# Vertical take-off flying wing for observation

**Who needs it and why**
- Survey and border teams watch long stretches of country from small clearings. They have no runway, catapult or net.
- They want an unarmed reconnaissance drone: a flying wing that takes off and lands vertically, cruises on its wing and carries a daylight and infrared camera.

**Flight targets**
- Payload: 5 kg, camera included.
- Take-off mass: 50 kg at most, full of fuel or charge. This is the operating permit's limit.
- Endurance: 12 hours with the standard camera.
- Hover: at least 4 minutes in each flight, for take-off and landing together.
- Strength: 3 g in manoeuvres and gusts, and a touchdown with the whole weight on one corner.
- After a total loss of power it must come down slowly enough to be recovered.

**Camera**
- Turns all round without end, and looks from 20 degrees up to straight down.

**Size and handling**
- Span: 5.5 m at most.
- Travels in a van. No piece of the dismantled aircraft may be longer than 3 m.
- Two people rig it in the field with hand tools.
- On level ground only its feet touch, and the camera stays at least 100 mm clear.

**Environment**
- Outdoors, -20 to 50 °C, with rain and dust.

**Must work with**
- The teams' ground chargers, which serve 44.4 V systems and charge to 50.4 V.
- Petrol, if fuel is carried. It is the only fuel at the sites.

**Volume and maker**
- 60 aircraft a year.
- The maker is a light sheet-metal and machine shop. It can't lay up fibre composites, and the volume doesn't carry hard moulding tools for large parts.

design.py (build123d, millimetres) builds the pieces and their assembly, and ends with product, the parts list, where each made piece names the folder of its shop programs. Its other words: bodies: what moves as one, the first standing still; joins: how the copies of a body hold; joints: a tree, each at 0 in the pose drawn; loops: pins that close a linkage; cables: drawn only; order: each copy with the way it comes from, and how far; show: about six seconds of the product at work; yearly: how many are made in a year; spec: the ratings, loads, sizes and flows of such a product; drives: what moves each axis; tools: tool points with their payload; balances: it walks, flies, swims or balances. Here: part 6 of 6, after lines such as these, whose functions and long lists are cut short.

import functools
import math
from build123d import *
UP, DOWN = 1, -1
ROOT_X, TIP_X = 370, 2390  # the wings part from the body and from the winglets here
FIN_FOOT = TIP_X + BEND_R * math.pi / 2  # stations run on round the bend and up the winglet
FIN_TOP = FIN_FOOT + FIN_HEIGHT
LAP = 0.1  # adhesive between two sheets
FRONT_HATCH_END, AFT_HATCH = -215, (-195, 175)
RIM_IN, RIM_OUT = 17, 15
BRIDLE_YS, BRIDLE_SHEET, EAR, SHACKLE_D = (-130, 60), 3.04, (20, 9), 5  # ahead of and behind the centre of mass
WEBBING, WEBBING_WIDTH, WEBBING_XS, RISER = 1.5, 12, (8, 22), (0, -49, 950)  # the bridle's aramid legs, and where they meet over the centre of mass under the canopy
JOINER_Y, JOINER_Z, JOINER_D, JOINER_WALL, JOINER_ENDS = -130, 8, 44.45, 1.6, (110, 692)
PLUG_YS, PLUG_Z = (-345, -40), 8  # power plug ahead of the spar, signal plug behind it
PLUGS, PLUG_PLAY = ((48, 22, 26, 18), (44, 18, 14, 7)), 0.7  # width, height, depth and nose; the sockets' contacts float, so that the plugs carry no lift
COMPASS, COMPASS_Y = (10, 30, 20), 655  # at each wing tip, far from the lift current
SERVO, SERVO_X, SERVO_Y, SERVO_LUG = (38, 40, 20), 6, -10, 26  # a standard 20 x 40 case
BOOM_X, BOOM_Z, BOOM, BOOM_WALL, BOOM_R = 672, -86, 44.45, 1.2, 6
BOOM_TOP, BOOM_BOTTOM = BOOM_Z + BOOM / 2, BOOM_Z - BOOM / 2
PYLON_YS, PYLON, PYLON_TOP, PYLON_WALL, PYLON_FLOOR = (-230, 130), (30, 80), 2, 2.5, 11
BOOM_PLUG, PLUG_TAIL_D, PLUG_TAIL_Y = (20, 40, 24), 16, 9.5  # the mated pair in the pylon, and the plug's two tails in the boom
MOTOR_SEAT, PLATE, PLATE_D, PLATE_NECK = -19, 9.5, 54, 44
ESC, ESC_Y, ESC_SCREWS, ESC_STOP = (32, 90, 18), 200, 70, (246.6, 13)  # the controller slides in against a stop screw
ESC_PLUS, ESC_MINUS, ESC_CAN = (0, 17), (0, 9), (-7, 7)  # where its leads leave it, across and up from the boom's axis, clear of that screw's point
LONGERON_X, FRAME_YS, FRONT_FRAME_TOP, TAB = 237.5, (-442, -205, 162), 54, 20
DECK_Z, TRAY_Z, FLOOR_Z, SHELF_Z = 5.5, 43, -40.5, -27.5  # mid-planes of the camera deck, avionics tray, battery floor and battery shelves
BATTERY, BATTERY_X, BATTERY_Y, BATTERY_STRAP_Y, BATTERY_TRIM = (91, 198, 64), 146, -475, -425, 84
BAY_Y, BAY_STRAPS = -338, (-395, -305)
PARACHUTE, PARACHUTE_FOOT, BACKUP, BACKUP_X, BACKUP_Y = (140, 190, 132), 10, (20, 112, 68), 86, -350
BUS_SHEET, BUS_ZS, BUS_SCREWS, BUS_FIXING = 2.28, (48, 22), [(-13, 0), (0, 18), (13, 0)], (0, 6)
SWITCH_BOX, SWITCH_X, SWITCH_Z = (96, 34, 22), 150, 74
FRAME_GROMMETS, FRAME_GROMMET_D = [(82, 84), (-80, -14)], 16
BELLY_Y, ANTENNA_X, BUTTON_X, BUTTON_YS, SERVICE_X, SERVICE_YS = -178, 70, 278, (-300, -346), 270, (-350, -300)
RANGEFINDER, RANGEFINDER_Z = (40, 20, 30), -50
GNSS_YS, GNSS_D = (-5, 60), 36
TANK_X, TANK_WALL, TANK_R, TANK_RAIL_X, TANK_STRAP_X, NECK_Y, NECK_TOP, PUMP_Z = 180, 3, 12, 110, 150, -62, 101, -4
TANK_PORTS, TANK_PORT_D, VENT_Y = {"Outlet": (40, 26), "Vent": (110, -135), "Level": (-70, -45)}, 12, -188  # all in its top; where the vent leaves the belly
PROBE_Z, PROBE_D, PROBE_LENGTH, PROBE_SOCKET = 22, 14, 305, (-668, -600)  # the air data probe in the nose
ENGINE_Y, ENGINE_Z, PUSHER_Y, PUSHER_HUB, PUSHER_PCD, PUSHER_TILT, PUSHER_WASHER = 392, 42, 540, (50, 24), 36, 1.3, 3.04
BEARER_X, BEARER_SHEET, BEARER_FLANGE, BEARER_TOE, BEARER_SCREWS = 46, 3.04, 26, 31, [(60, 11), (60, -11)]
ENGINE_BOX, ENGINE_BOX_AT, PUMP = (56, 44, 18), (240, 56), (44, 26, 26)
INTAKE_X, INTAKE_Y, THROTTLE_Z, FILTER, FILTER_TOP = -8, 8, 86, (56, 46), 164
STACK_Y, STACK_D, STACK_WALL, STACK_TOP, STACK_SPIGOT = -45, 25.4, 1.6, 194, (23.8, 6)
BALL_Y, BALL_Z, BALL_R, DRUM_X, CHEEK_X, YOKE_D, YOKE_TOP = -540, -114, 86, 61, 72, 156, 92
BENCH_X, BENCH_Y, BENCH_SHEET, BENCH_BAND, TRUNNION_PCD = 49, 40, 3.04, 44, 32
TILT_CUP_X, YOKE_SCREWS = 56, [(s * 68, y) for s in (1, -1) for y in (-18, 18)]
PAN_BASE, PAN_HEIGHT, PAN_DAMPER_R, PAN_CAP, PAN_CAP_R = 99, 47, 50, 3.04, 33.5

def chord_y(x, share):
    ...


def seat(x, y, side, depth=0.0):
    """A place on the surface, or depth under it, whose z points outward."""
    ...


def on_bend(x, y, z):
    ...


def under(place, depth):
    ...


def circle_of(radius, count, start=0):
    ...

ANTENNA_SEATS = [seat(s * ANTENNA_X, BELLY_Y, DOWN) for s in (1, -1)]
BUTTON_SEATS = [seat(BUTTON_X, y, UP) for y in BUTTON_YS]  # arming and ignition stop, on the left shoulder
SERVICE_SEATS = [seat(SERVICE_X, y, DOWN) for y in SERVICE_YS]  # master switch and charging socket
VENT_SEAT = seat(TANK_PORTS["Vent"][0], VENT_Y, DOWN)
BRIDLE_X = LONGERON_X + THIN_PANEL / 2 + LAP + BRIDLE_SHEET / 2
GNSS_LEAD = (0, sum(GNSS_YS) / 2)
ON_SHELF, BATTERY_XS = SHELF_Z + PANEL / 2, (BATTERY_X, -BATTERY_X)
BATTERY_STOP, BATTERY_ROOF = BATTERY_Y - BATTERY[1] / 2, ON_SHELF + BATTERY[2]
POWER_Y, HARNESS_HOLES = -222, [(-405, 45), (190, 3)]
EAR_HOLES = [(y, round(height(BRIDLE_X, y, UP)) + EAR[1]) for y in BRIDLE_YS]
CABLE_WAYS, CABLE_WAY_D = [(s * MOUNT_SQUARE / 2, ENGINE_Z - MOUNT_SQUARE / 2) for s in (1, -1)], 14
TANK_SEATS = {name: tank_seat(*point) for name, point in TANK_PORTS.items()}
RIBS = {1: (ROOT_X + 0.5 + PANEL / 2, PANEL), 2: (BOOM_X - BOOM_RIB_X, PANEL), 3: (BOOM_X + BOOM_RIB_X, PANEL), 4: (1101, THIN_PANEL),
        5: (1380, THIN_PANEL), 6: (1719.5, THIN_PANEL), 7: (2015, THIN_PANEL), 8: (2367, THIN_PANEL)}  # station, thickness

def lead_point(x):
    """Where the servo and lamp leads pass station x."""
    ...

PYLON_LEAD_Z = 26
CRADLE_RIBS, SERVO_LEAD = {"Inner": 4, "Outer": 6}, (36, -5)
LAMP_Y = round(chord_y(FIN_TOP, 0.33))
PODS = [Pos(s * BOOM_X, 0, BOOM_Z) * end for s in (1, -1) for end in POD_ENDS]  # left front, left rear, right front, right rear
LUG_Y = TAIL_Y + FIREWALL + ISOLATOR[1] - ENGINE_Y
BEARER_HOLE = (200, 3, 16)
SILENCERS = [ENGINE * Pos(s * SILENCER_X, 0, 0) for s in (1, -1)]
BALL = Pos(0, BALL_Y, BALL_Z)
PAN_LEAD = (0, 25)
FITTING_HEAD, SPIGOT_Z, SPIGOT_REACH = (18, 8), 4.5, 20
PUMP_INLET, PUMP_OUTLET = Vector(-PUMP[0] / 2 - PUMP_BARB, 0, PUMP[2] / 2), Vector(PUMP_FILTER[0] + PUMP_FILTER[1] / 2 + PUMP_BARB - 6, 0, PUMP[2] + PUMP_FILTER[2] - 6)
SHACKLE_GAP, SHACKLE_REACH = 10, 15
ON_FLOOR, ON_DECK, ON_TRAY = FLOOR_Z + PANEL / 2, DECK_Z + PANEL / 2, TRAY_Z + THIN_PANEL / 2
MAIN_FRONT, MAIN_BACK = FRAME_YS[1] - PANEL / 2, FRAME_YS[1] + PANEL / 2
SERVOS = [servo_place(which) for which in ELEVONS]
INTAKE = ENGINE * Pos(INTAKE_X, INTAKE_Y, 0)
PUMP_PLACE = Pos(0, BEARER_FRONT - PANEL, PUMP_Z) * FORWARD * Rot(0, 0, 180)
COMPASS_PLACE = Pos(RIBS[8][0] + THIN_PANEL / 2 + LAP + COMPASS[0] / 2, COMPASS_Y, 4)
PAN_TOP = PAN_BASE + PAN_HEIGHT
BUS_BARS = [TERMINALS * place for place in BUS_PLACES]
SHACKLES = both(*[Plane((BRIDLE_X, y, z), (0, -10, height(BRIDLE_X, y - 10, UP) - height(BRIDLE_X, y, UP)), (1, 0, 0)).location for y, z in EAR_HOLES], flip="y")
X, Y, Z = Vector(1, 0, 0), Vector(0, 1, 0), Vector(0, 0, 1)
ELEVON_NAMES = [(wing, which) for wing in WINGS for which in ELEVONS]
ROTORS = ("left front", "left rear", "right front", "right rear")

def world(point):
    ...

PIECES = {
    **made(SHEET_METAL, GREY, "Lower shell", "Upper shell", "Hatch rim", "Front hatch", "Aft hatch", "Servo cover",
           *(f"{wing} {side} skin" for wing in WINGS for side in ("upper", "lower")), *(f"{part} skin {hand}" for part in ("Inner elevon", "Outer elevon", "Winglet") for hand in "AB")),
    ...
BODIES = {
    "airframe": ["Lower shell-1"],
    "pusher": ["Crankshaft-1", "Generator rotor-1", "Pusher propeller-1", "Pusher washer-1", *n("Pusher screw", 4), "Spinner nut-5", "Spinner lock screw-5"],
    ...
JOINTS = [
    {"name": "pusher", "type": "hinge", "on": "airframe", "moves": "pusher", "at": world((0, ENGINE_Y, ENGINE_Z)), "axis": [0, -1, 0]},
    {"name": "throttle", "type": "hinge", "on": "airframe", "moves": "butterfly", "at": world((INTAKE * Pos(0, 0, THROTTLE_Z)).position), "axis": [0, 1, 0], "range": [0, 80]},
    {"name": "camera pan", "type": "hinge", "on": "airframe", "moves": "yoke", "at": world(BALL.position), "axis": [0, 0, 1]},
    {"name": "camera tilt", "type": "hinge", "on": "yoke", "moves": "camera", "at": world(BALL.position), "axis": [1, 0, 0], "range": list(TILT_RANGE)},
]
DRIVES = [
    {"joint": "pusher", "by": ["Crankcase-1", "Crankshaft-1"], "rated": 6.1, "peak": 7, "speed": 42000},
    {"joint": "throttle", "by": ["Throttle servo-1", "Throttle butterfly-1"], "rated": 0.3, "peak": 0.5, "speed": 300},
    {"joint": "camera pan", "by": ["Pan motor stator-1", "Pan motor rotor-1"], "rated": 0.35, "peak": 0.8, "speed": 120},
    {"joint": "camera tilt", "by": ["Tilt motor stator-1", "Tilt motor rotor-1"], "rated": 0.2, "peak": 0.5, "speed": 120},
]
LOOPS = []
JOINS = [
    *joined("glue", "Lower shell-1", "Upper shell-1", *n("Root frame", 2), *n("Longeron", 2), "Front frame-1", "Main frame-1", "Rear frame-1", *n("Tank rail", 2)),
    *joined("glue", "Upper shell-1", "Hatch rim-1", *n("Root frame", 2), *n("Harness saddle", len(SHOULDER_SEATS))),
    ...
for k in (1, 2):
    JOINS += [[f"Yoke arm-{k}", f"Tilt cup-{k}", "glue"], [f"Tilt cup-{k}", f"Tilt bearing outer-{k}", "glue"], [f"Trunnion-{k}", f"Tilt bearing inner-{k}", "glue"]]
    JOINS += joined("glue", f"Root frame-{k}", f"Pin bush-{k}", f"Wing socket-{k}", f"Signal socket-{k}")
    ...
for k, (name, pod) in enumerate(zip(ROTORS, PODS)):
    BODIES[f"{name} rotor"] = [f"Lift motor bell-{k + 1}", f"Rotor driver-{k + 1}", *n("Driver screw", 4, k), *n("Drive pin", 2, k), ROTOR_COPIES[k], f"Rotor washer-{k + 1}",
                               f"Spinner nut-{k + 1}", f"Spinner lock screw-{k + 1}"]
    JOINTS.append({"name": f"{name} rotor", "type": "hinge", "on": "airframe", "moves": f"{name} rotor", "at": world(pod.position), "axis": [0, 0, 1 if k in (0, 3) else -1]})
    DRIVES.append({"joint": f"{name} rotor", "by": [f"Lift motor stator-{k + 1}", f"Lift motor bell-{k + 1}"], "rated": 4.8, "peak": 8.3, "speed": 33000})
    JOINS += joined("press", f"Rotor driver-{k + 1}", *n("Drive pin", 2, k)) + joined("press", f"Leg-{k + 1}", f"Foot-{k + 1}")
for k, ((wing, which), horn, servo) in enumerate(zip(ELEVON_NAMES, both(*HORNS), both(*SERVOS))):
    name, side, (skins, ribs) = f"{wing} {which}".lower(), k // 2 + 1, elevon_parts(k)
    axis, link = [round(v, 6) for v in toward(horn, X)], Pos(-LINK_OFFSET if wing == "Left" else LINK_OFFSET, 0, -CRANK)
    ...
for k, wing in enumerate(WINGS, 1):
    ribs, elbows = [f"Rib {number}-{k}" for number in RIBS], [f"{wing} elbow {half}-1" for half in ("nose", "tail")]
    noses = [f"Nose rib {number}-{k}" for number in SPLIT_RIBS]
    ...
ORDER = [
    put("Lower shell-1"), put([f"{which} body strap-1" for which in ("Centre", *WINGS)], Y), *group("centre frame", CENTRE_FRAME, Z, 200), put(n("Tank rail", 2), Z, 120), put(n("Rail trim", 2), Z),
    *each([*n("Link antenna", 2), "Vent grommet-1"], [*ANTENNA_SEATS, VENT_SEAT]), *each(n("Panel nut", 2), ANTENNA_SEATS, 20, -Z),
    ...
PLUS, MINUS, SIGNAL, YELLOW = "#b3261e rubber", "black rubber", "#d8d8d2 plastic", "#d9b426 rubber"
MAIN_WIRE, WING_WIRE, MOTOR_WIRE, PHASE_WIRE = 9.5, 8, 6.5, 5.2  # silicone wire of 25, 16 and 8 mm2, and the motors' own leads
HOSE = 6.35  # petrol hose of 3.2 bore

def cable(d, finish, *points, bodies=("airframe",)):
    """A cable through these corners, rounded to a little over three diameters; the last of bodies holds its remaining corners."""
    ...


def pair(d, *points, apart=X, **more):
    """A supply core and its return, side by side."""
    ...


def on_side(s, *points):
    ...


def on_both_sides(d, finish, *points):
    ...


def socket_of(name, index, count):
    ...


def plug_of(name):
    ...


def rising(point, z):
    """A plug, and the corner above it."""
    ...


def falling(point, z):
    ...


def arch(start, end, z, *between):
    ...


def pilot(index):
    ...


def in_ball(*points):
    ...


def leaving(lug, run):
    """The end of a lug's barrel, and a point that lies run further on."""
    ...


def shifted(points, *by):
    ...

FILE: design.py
def webbing(s, k):
    """A leg of the bridle: flaked on the pack, out under the lid's hood, and taped to the fixed skin between the hatches as far as its shackle.

    Each is as long as from its ear to the riser, so that all four go taut with the aircraft level..
    """
    x, across, along, lift = WEBBING_XS[k], (FRONT_HATCH_END + AFT_HATCH[0]) / 2, BRIDLE_X + 20 * k, 1.1 + k * (WEBBING + LAP)
    bow = (SHACKLES[k] * Pos(SHACKLE_REACH + SHACKLE_GAP / 2 + SHACKLE_D, 0, 0)).position
    plan = [(u, across) for u in (x, 70, 120, 170, 205, 220, 230, *[240, 249] * k, along)] + [(along, across + 10), *((along, y) for y in range(-180, round(bow.Y) - 30, 45))]
    mouth, top = FRONT_HATCH_END - RIM_IN - 4, ON_FLOOR + PARACHUTE[2]
    taped = [*(under(seat(x, y, UP), -0.8) for y in (mouth, FRONT_HATCH_END - 1)), *(under(seat(u, y, UP), -lift) for u, y in plan), bow]
    front, back, z = BAY_Y - PARACHUTE[1] / 2 + 8, BAY_Y + PARACHUTE[1] / 2 - 14, top + 2 * (k + 1)
    flaked = lambda run: [(0, front, top + WEBBING / 2), (62, front, z), (62, back, z), (48, back, z), (48, back - run, z), (34, back - run, z), (34, back, z), (x, back + 12, z), (x, mouth, z)]
    short = [tuple(p) for p in flaked(0) + taped] + [(BRIDLE_X, *EAR_HOLES[k])]
    run = (math.dist(short[-1], RISER) - sum(map(math.dist, short, short[1:]))) / 2
    return cable(WEBBING, "#b4b9bd fabric", *on_side(s, *flaked(run), *taped))


PACK_Y, PACK_TOP, SWITCH_FACE = BATTERY_Y + 74, BATTERY_ROOF + 10, MAIN_FRONT - SWITCH_BOX[2] - 3
(LEFT_PLUS, LEFT_MINUS), (RIGHT_PLUS, RIGHT_MINUS) = ((x + 10, x - 8) for x in BATTERY_XS)  # both packs lie the same way round, and so do the poles of their plugs
SOCKET_X, PLUG_X, (POWER_PLUG, SIGNAL_PLUG), (FRONT_WAY, REAR_WAY) = ROOT_X - PLUGS[0][2], ROOT_X + PLUGS[0][2], PLUG_YS, HARNESS_HOLES
BOX_FACE, BOX_Y, BOX_Z = BEARER_X - BEARER_SHEET - ENGINE_BOX[2] - 3, ENGINE_BOX_AT[0], ENGINE_BOX_AT[1] + ENGINE_BOX[1] / 2 - 6
BOX_FRONT, SWITCH_TOP, SWITCH_END = BOX_Y - ENGINE_BOX[0] / 2, SWITCH_Z + SWITCH_BOX[1] / 2 - 6, SWITCH_X - SWITCH_BOX[0] / 2
OUTLET_END, VENT_END = ((TANK_SEATS[name] * Pos(0, way * SPIGOT_REACH, SPIGOT_Z)).position for name, way in (("Outlet", 1), ("Vent", -1)))
SUCTION, PRESSURE = ((PUMP_PLACE * Pos(barb)).position for barb in (PUMP_INLET, PUMP_OUTLET))
LANE_X, LANE_Y = 208, FRAME_YS[0] - 2  # leads pass outboard of the lift packs and over the front frame, so that both slide aft and lift out
UPPER_WAY, LOWER_WAY = ([(x, MAIN_BACK + 14, z), (x, MAIN_FRONT - 14, z)] for x, z in FRAME_GROMMETS)  # through the main frame
BACKUP_TOP = Vector(BACKUP_X, BACKUP_Y - 48, ON_FLOOR + BACKUP[2])
SLIP_RING_TOP, SOCKET_TOP = BALL.position + Z * (PAN_TOP + PAN_CAP + 2), BOOM_TOP + BOOM_PLUG[2]
WING_FEED = [(LANE_X, FRONT_WAY[0], FRONT_WAY[1] + 4), (290, FRONT_WAY[0], FRONT_WAY[1] + 4), (318, JOINER_Y, 42), (322, SIGNAL_PLUG, PLUG_Z), (ROOT_X - PLUGS[1][2], SIGNAL_PLUG, PLUG_Z)]
ENGINE_WAY = [(15, 200, 42), (15, 201.5, BEARER_HOLE[1]), (215, *REAR_WAY), (262, *REAR_WAY), (262, 0, 42), (262, FRONT_WAY[0] - 3, 41), (LANE_X + 8, FRONT_WAY[0] - 3, 41)]
PHASE_WAY = [(8, ENGINE_Y + 78, -4), (8, ENGINE_Y + 30, -4), (0, 340, -4), (0, 304, -4), (0, 304, 38), (0, BOX_Y + 16, 38), (-BOX_FACE - 4, BOX_Y + 16, 38)]
YOKE_WAY = [(0, 0, PAN_TOP + PAN_CAP - 28), (0, 0, 89), (65.5, 0, 89), (65.5, 0, 46), (75.2, 0, 33)]
SLANT = Vector(0.7, 0.7, 0.7)

# Supply rails
#   44.4 V lift rail, 220 A in hover and 450 A for seconds: two 6S packs in series, the main fuse between them, the main switch, two bus bars.
#       Each wing plug and boom plug takes half of that to two motor controllers; each feeds its lift motor by three phases and reads its Hall encoder.
#       The arming switch opens the main switch, and so stops all four lift motors.
#       The main switch's fused outlet feeds the regulator, which starts the engine and holds up the engine rail until it runs; in cruise it charges the packs through the same lead.
#       On the ground the packs are charged through the socket in the belly.
#   28 V engine rail, 18 A: the generator through its regulator. On the power board the backup battery joins it through the master switch, a fuse and diodes, and is kept charged from it.
#       The engine controller drives ignition, injector, fuel pump and throttle servo, and reads the crank encoder. The ignition stop switch is wired straight to it, and cuts ignition and pump.
#       The radio and the parachute's release take this rail through a fuse each, and need no converter. Each voltage has a plug of its own pitch.
#   28 V servo rail, 3.2 A a wing at the servos' peak: the power board, with its own diodes and fuse for each wing, through the signal plugs to the elevon servos, lamps and compasses; the autopilot's signal runs beside it.
#   12 V mission rail, 3 A, with a fuse ahead of its converter and one for each outlet: the video computer, and through the slip ring the gimbal controller, its two motors, encoders and cameras.
#   Two 5 V logic rails, 2 A, each with its own fuse and converter: either runs the autopilot, which feeds the satellite antennas, the rangefinder, the fuel level sensor and the probe's vanes,
#       reads the compasses and the main switch's current sensor, releases the parachute, and talks to all drivers by CAN.
#       A lead of its own to the radio's data socket joins it to the ground station and to the video computer.
CABLES = [
    # Lift packs, fuse, switch and bus bars
    cable(MAIN_WIRE, PLUS, (LEFT_PLUS, PACK_Y, PACK_TOP), (LEFT_PLUS, PACK_Y, SWITCH_TOP), (156, SWITCH_FACE, SWITCH_TOP)),
    cable(MAIN_WIRE, PLUS, *leaving(1, 30), (SWITCH_END, -218, 68)),
    cable(MAIN_WIRE, MINUS, (LEFT_MINUS, PACK_Y, PACK_TOP), (LEFT_MINUS, PACK_Y, SWITCH_TOP), (LEFT_MINUS, -285, 67), (100, -236.8, 67), (-62, -236.8, 67), (-SWITCH_END, -218, 72)),
    cable(MAIN_WIRE, PLUS, (-156, SWITCH_FACE, SWITCH_TOP), (-156, -260, SWITCH_TOP), (RIGHT_PLUS, PACK_Y, SWITCH_TOP), (RIGHT_PLUS, PACK_Y, PACK_TOP)),
    cable(MAIN_WIRE, MINUS, *leaving(4, 26), (-72, -235, 22), (-98, -237, 67), (RIGHT_MINUS, -285, 67), (RIGHT_MINUS, PACK_Y, SWITCH_TOP), (RIGHT_MINUS, PACK_Y, PACK_TOP)),
    cable(3, MINUS, (112, -212, SWITCH_Z - SWITCH_BOX[1] / 2), (112, -212, 4), (40, -216.7, 4), (BUS_BARS[1] * Pos(-8, BUS_SCREWS[1][1], BUS_SHEET / 2)).position),  # the return of the switch's outlet and inlet
    *pair(1.6, under(BUTTON_SEATS[0], 16), under(BUTTON_SEATS[0], 32), (222, -296, 58), (214, -220, SWITCH_Z), (SWITCH_X + SWITCH_BOX[0] / 2, -220, SWITCH_Z), apart=SLANT),
    *pair(2.5, under(SERVICE_SEATS[1], 16), under(SERVICE_SEATS[1], 60), (214, -285, 30), (212, -240, 62), (SWITCH_X + SWITCH_BOX[0] / 2, -224, 64), apart=SLANT),  # charging
    cable(2, SIGNAL, *rising(Vector(144, SWITCH_FACE + 1.5, SWITCH_TOP + 3), 96), (91, SWITCH_FACE + 1.5, 96), (91, -300, 98), (90, -441, 100), *falling(pilot(5) + X * 3, 100)),
    # Power board and avionics
    cable(2.5, PLUS, *rising(BACKUP_TOP + Y * 10, 58), (92, -410, 58), (92, LANE_Y + 2, 58), (LANE_X - 7, LANE_Y + 2, 58), (LANE_X - 7, -415, 30), (LANE_X - 4, -322, 30), (250, -318, 40),
          *[p + Y * 6 for p in (under(SERVICE_SEATS[0], 50), under(SERVICE_SEATS[0], 22))]),
    cable(2.5, PLUS, *[p - Y * 6 for p in (under(SERVICE_SEATS[0], 22), under(SERVICE_SEATS[0], 50))], (250, -335, 36), (LANE_X + 16, -340, 30), (LANE_X + 16, -415, 30), (LANE_X + 16, -436, 60), (LANE_X + 16, -460, 60), (190, -490, 76),
          *falling(plug_of("Backup") + X * 2.5, 76)),
    cable(2.5, MINUS, *arch(BACKUP_TOP, plug_of("Backup") - X * 2.5, 76, (94, LANE_Y, 76), (94, -510, 76))),
    *pair(3, (-BOX_FACE, BOX_Y - 6, BOX_Z), (-2, BOX_Y - 14, BOX_Z), *on_side(-1, *ENGINE_WAY), (-LANE_X - 8, LANE_Y + 6, 90), (0, LANE_Y + 6, 110), *falling(plug_of("Generator"), 100), apart=SLANT),
    *(core for name, k, z in (("Pilot A", 1, 80), ("Pilot B", -1, 84)) for core in pair(2, *arch(plug_of(name), pilot(6) + X * k * 2.5, z), apart=Y)),
    *pair(2, *arch(plug_of("Radio"), socket_of("Radio", 3, 4), 93, (-20, -500, 93)), apart=Y),
    *pair(1.6, *rising(plug_of("Parachute"), 88), (42, -470, 88), (42, BAY_Y - PARACHUTE[1] / 2, 82)),
    *pair(2, *arch(plug_of("Video"), socket_of("Video computer", 0, 3), 97, (-20, -490, 97)), apart=Y),
    cable(3, SIGNAL, *arch(socket_of("Radio", 0, 4), socket_of("Video computer", 2, 3), 90)),
    cable(2, SIGNAL, *arch(pilot(0) - X * 3.4, socket_of("Radio", 0, 4) + X * 3, 82, (-66, -468, 82))),  # commands and telemetry
    *pair(2.5, *rising(plug_of("Left wing"), 82), (LANE_X, -470, 82), *WING_FEED, apart=SLANT),
    *pair(2.5, *rising(plug_of("Right wing"), 99), (0, -462, 112), (-120, -462, 103), (-LANE_X, -462, 88), *on_side(-1, *WING_FEED), apart=SLANT),
    *(cable(2, SIGNAL, *rising(pilot(3 + s) + X * s * 3, 86), *on_side(s, (90, LANE_Y, 86), (LANE_X - 6, LANE_Y, 80), *shifted(WING_FEED, -6, -5, -1)[:1], *shifted(WING_FEED[1:], 0, -5, -1))) for s in (1, -1)),
    cable(3, SIGNAL, (0, PROBE_SOCKET[1] - 3, PROBE_Z), (0, -586, PROBE_Z), (14, -582, 86), *falling(pilot(3), 86)),  # with the pitot and static hoses
    *pair(1.6, (0, GNSS_YS[0] + GNSS_D / 2, 75), (*GNSS_LEAD, 73), (0, GNSS_LEAD[1] + 1, 59.5), (30, -10, 67), (60, -150, 92), (82, -178, 92), *UPPER_WAY, (84, -441, 100), *falling(pilot(4), 100), apart=SLANT),
    *pair(1.6, (8, GNSS_YS[1] - GNSS_D / 2 + 2, 70), (8, GNSS_YS[0] + GNSS_D / 2 - 2, 77)),
    *pair(1.4, *((TANK_SEATS["Level"] * Pos(0, -y, 4)).position for y in (9, 20)), (-72, -90, 81), (-78, -160, 91), (-78, -180, 92), (-77, -183, -11), *shifted(LOWER_WAY[1:], 3, 0, 3), (-76, -260, -11), (-80, -441, 96),
          *falling(pilot(1) + X * 3, 96), apart=SLANT),  # fuel level
    *pair(1.6, (0, BELLY_Y - 14, RANGEFINDER_Z + RANGEFINDER[2] / 2), (0, BELLY_Y - 14, -17), *shifted(LOWER_WAY, 3, 0, -3), (-77, -260, -18), (-77, -441, 84), *falling(pilot(1), 84), apart=SLANT),
    *pair(1.6, (-36, BAY_Y - PARACHUTE[1] / 2, 82), *falling(pilot(0), 82)),  # the parachute's release
    cable(3, MINUS, *rising(socket_of("Radio", 2, 4), 79), (-83, -400, 79), (-83, -260, -16), *shifted(LOWER_WAY[1:], -2.5, 0, -2.5), (-82.5, BELLY_Y - 4, -16.5), under(ANTENNA_SEATS[1], 24), under(ANTENNA_SEATS[1], 8)),  # coaxial

    cable(3, MINUS, *rising(socket_of("Radio", 1, 4), 79), (-87, -400, 79), (-87, -260, -8), *shifted(LOWER_WAY[1:], -2.5, 0, 2.5), (-82.5, BELLY_Y + 6, -11.5), (ANTENNA_X, BELLY_Y, -12), under(ANTENNA_SEATS[0], 8)),  # coaxial
    # Engine
    cable(3, SIGNAL, (BOX_FACE, BOX_Y - 12, BOX_Z), (4, BOX_Y - 18, BOX_Z), *shifted(ENGINE_WAY, 0, -2.5, 2), (LANE_X + 8, LANE_Y, 90), (90, LANE_Y, 96), *falling(pilot(5), 96)),
    *pair(1.6, under(BUTTON_SEATS[1], 16), under(BUTTON_SEATS[1], 30), *shifted(ENGINE_WAY[4::-1], 3, 2, 2.5), (BOX_FACE + 6, BOX_FRONT, 45), apart=SLANT),  # ignition stop
    *pair(3, (SWITCH_X + SWITCH_BOX[0] / 2, -213, SWITCH_TOP), (226, -213, SWITCH_TOP), (226, -290, 60), (254, -290, 50), *shifted(ENGINE_WAY[4:0:-1], -3, 0, -2.6), (-BOX_FACE - 8, 200, 45), (-BOX_FACE - 8, BOX_FRONT, 45),
          apart=Vector(0.7, 1, 0)),  # starter and charger
    *pair(2, (-BOX_FACE, BOX_Y - 6, BOX_Z), (BOX_FACE, BOX_Y - 6, BOX_Z), apart=Z),
    *(cable(3, MINUS, *shifted(PHASE_WAY, x, 1.7 * x, z)) for x, z in circle_of(1.8, 3, 90)),  # the generator's phases, under the crankcase and away from the exhaust
    *pair(2, (BOX_FACE, BOX_Y, BOX_Z), (-5, BOX_Y, BOX_Z + 4), (-5, 268, 96), (-5, 305, 96), (INTAKE_X, ENGINE_Y + INTAKE_Y - 60, 110), apart=SLANT),  # throttle servo
    *pair(1.4, (BOX_FACE, BOX_Y + 12, BOX_Z), (6, BOX_Y + 14, BOX_Z + 4), (6, 276, 100), (6, 308, 100), (30, 350, 100), (30, ENGINE_Y + INTAKE_Y, 100), (INTAKE_X + 27, ENGINE_Y + INTAKE_Y, 100),
          apart=Z),  # injector
    cable(2, SIGNAL, (BOX_FACE + 3, BOX_Y + 8, 46), (0, BOX_Y + 12, 46), (0, ENGINE_Y + LUG_Y, 46)),  # crank encoder
    *pair(2, (32, BOX_FRONT + 8, ENGINE_BOX_AT[1] - ENGINE_BOX[1] / 2), (32, BOX_FRONT + 8, CABLE_WAYS[0][1]), *((CABLE_WAYS[0][0], y, CABLE_WAYS[0][1]) for y in (190, 152)), (PUMP[0] / 2 - 4, 142, PUMP_Z + PUMP[1] / 2)),
    *(cable(3, MINUS, (BOX_FACE + 3, BOX_Y + 18 + 4 * s, 42), (7 * s - 4, BOX_Y + 26, 42), (5 * s, 304, 42), (5 * s, 304, 1), (s * 50, 380, 3), (s * 126, ENGINE_Y, 5), (s * 126, ENGINE_Y, ENGINE_Z - 16))
      for s in (1, -1)),  # ignition
    # Fuel hoses, and the parachute's bridle
    cable(HOSE, YELLOW, PRESSURE, (CABLE_WAYS[1][0], PRESSURE.Y, PUMP_Z), *((CABLE_WAYS[1][0], y, CABLE_WAYS[1][1]) for y in (142, 214)), (0, 238, CABLE_WAYS[1][1]), (0, 256, 103), (0, 308, 103),
          (14, 345, 100), (14, ENGINE_Y + INTAKE_Y - 5.5, 100)),  # in one length from the filter to the injector
    cable(HOSE, YELLOW, OUTLET_END, (OUTLET_END.X, 72, 45), (62, 105, PUMP_Z), (62, SUCTION.Y, PUMP_Z), SUCTION),
    cable(HOSE, YELLOW, under(TANK_SEATS["Outlet"], 18), under(TANK_SEATS["Outlet"], 75), (0, -70, -49)),  # the weighted pick-up inside the tank
    cable(HOSE, YELLOW, VENT_END, (VENT_END.X, VENT_Y, 89), under(VENT_SEAT, 25), under(VENT_SEAT, -3)),  # from the roll-over valve overboard
    *(webbing(s, k) for s in (1, -1) for k in range(2)),
    # Camera ball
    *pair(2, *arch(plug_of("Camera"), SLIP_RING_TOP + X * 3, 82), apart=Y),
    cable(3, SIGNAL, *arch(SLIP_RING_TOP - X * 2, socket_of("Video computer", 1, 3), 90)),
    *pair(1.6, *arch(BALL.position + Vector(*PAN_LEAD, PAN_BASE + 34), SLIP_RING_TOP + Y * 3, 52)),
    *pair(1.6, *in_ball(*YOKE_WAY, (77, 0, 26), (TILT_CUP_X + 17, 0, 21)), apart=Y, bodies=["yoke"]),
    cable(1.4, SIGNAL, *in_ball(*shifted(on_side(-1, *YOKE_WAY, (77, 0, 26), (TILT_CUP_X + 13, 0, 21)), 0, 2.7, 0)), bodies=["yoke"]),  # tilt encoder
    *pair(1.6, *in_ball(*on_side(-1, *YOKE_WAY), (-81, 0, 14), (-80.5, 0, 0), (-40, 0, 0), (3, 2, 0), (3, 14, -12), (10, BENCH_Y - 12, -14)), apart=SLANT, bodies=["yoke"] * 7 + ["camera"]),
    *pair(1.4, *in_ball((24, BENCH_Y - 12, -22), (24, 10, -22), (24, 10, -5)), bodies=["camera"]),
    *pair(1.4, *in_ball((16, BENCH_Y - 12, -28), (16, 14, -28), (0, 14, -28)), apart=Z, bodies=["camera"]),
    *pair(1.4, *in_ball((-9, 10, 20), (7.5, 10, 20)), apart=Z, bodies=["camera"]),
]
for s, index in ((1, 4), (-1, 2)):  # the lift controllers' CAN
    CABLES.append(cable(3, SIGNAL, *rising(pilot(index), 92), *on_side(s, (90, LANE_Y, 92), (LANE_X - 6, LANE_Y, 86), *((x, FRONT_WAY[0] + 4, FRONT_WAY[1] - 2) for x in (LANE_X - 6, 290)), (318, POWER_PLUG, PLUG_Z), (SOCKET_X, POWER_PLUG, PLUG_Z))))
for k, z, lug, finish in ((1, BUS_ZS[0], 2, PLUS), (-1, BUS_ZS[1], 3, MINUS)):  # bus bars to wing sockets
    CABLES += on_both_sides(WING_WIRE, finish, *leaving(lug, 14), (150, POWER_Y, z), (285 - 6 * k, POWER_Y, z), (305, POWER_PLUG + 12 * k, PLUG_Z), (SOCKET_X, POWER_PLUG + 12 * k, PLUG_Z))
for d, finish, dx, dy in ((WING_WIRE, PLUS, 0, 5), (WING_WIRE, MINUS, 0, -5), (3, SIGNAL, 6, 0)):  # wing plugs to boom sockets
    way = (PYLON_YS[0] + dy, PYLON_LEAD_Z + dx)
    CABLES += on_both_sides(d, finish, (PLUG_X, POWER_PLUG + 2.4 * dy, PLUG_Z), (420, POWER_PLUG + 2.4 * dy, PLUG_Z), (620, *way), (BOOM_X + dx, *way), (BOOM_X + dx, way[0] + 0.8 * dy, SOCKET_TOP))
for pod, aft in zip(PODS, (1, -1, 1, -1)):  # boom plugs to controllers, and on to the motors; plus is the aft contact of every wing and boom plug
    here = lambda x, y, z: (pod * Pos(x, y, z)).position
    plug = (pod.inverse() * Pos(0, PYLON_YS[0], 0)).position.Y
    for d, finish, start, y, x, z, (u, v) in ((MOTOR_WIRE, PLUS, 0, aft * PLUG_TAIL_Y - 3.3, -10 * aft, -8, ESC_PLUS), (MOTOR_WIRE, MINUS, 0, -aft * PLUG_TAIL_Y - 3.3, 10 * aft, -8, ESC_MINUS),
                                              (3, SIGNAL, -6, -PLUG_TAIL_Y, -17, -2, ESC_CAN)):
        CABLES.append(cable(d, finish, here(start, plug + y, BOOM / 2 - 5), here(x, plug + y, z), here(x, ESC_Y + 110, z), here(u, ESC_Y + 70, v), here(u, ESC_Y + ESC[1] / 2, v)))
    for d, finish, x in ((PHASE_WIRE, PLUS, -5.5), (PHASE_WIRE, MINUS, 0), (PHASE_WIRE, YELLOW, 5.5), (2.5, SIGNAL, 10)):
        CABLES.append(cable(d, finish, here(x, ESC_Y - ESC[1] / 2, 12), here(x, 115, 12), here(x, 50, -12.8), here(x, 38, MOTOR_SEAT + 3.2), here(x, math.sqrt(28 ** 2 - x * x), MOTOR_SEAT + 3.2)))
for dy, last, servo in ((3, 4, SERVOS[0]), (0, 6, SERVOS[1]), (-3, 8, None)):  # wing plugs to servos and lamps
    run = [Vector(lead_point(x)) + Y * dy for x in (ROOT_X + PLUGS[1][2], BOOM_X + 28, BOOM_X + 160, RIBS[last][0] + (20 if servo else 5))]
    if servo:
        run += [(servo * Pos(SERVO_LEAD[0], y, SERVO_LEAD[1] - 1)).position for y in (-72, SERVO_Y - SERVO[1] / 2)]
    else:
        run += [Vector(on_bend(x, chord_y(x, 0.34), 0)) for x in (TIP_X + 30, TIP_X + 75, TIP_X + 120, FIN_FOOT + 40)] + [Vector(on_bend(FIN_TOP - z, LAMP_Y, 0)) for z in (40, 12)]
    for s in (1, -1):
        CABLES += pair(1.8, *on_side(s, *run), apart=Z if servo else Y)
        if servo:
            CABLES.append(cable(1.4, SIGNAL, *on_side(s, *(p + Z * 2.8 for p in run))))
        else:  # and to the compass
            CABLES.append(cable(2.5, SIGNAL, *on_side(s, *(p - Z * 3.5 for p in run[:3]), run[3] + Vector(4, 5, -3), (COMPASS_PLACE * Pos(2, -COMPASS[1] / 2, 0)).position)))

# Petrol runs from the tank through the pump to the injector, in the hoses above; air and exhaust pass through the pieces
FLOWS = [
    {"of": "air", "bar": 0, "in": world((INTAKE * Pos(0, 0, FILTER_TOP - 12)).position), "out": world((INTAKE * Pos(0, 0, 20)).position), "open": {"throttle": 80}, "bore": 7},
    *({"of": "exhaust gas", "bar": 0.2, "in": world((p * Pos(0, 0, 20)).position), "out": world((p * Pos(0, STACK_Y, STACK_TOP - 3)).position), "bore": 15} for p in SILENCERS),
]
SPIN = {f"{name} rotor": 1 for name in ROTORS}
FLAPS = [f"{wing} {which} elevon".lower() for wing, which in ELEVON_NAMES]

product = {
    "name": "VTOL flying wing reconnaissance drone",
    "yearly": 60,
    # In the air it balances on its rotors. On the ground it stands on its four legs, with the camera ball 140 mm clear
    "balances": True,
    "pieces": PIECES,
    "bodies": BODIES,
    "joins": JOINS,
    "joints": JOINTS,
    "loops": LOOPS,
    "drives": DRIVES,
    "tools": [{"on": "Camera deck-1", "at": world((0, BALL_Y, DECK_Z)), "payload_kg": 5}],
    "cables": CABLES,
    "order": ORDER,
    "show": [
        {"move": {name: 1080 for name in SPIN}, "seconds": 1.5, "steady": True},
        {"move": {**{name: 1800 for name in SPIN}, "pusher": 720, "throttle": 70, **{name: 15 for name in FLAPS}, "camera tilt": 30}, "seconds": 1.2, "steady": True},
        {"move": {"pusher": 1800, **dict(zip(FLAPS, (25, 25, -25, -25))), "camera pan": 70, "camera tilt": 80}, "seconds": 1.2, "steady": True},
        {"move": {"pusher": 2880, **dict(zip(FLAPS, (-25, -25, 25, 25))), "camera pan": -70, "camera tilt": 20}, "seconds": 1.4, "steady": True},
        {"move": {**{name: 2520 for name in SPIN}, "pusher": 3240, "throttle": 0, **{name: 0 for name in FLAPS}, "camera pan": 0, "camera tilt": 0}, "seconds": 1.2, "steady": True},
    ],
    # The camera ball is 2.4 kg of the 5 kg payload; what more is carried comes off the petrol
    "spec": {"size": [5000, None, None], "grams": 42500, "volts": 44.4, "use": "aircraft, outdoor", "celsius": [-20, 50], "flows": FLOWS},
}
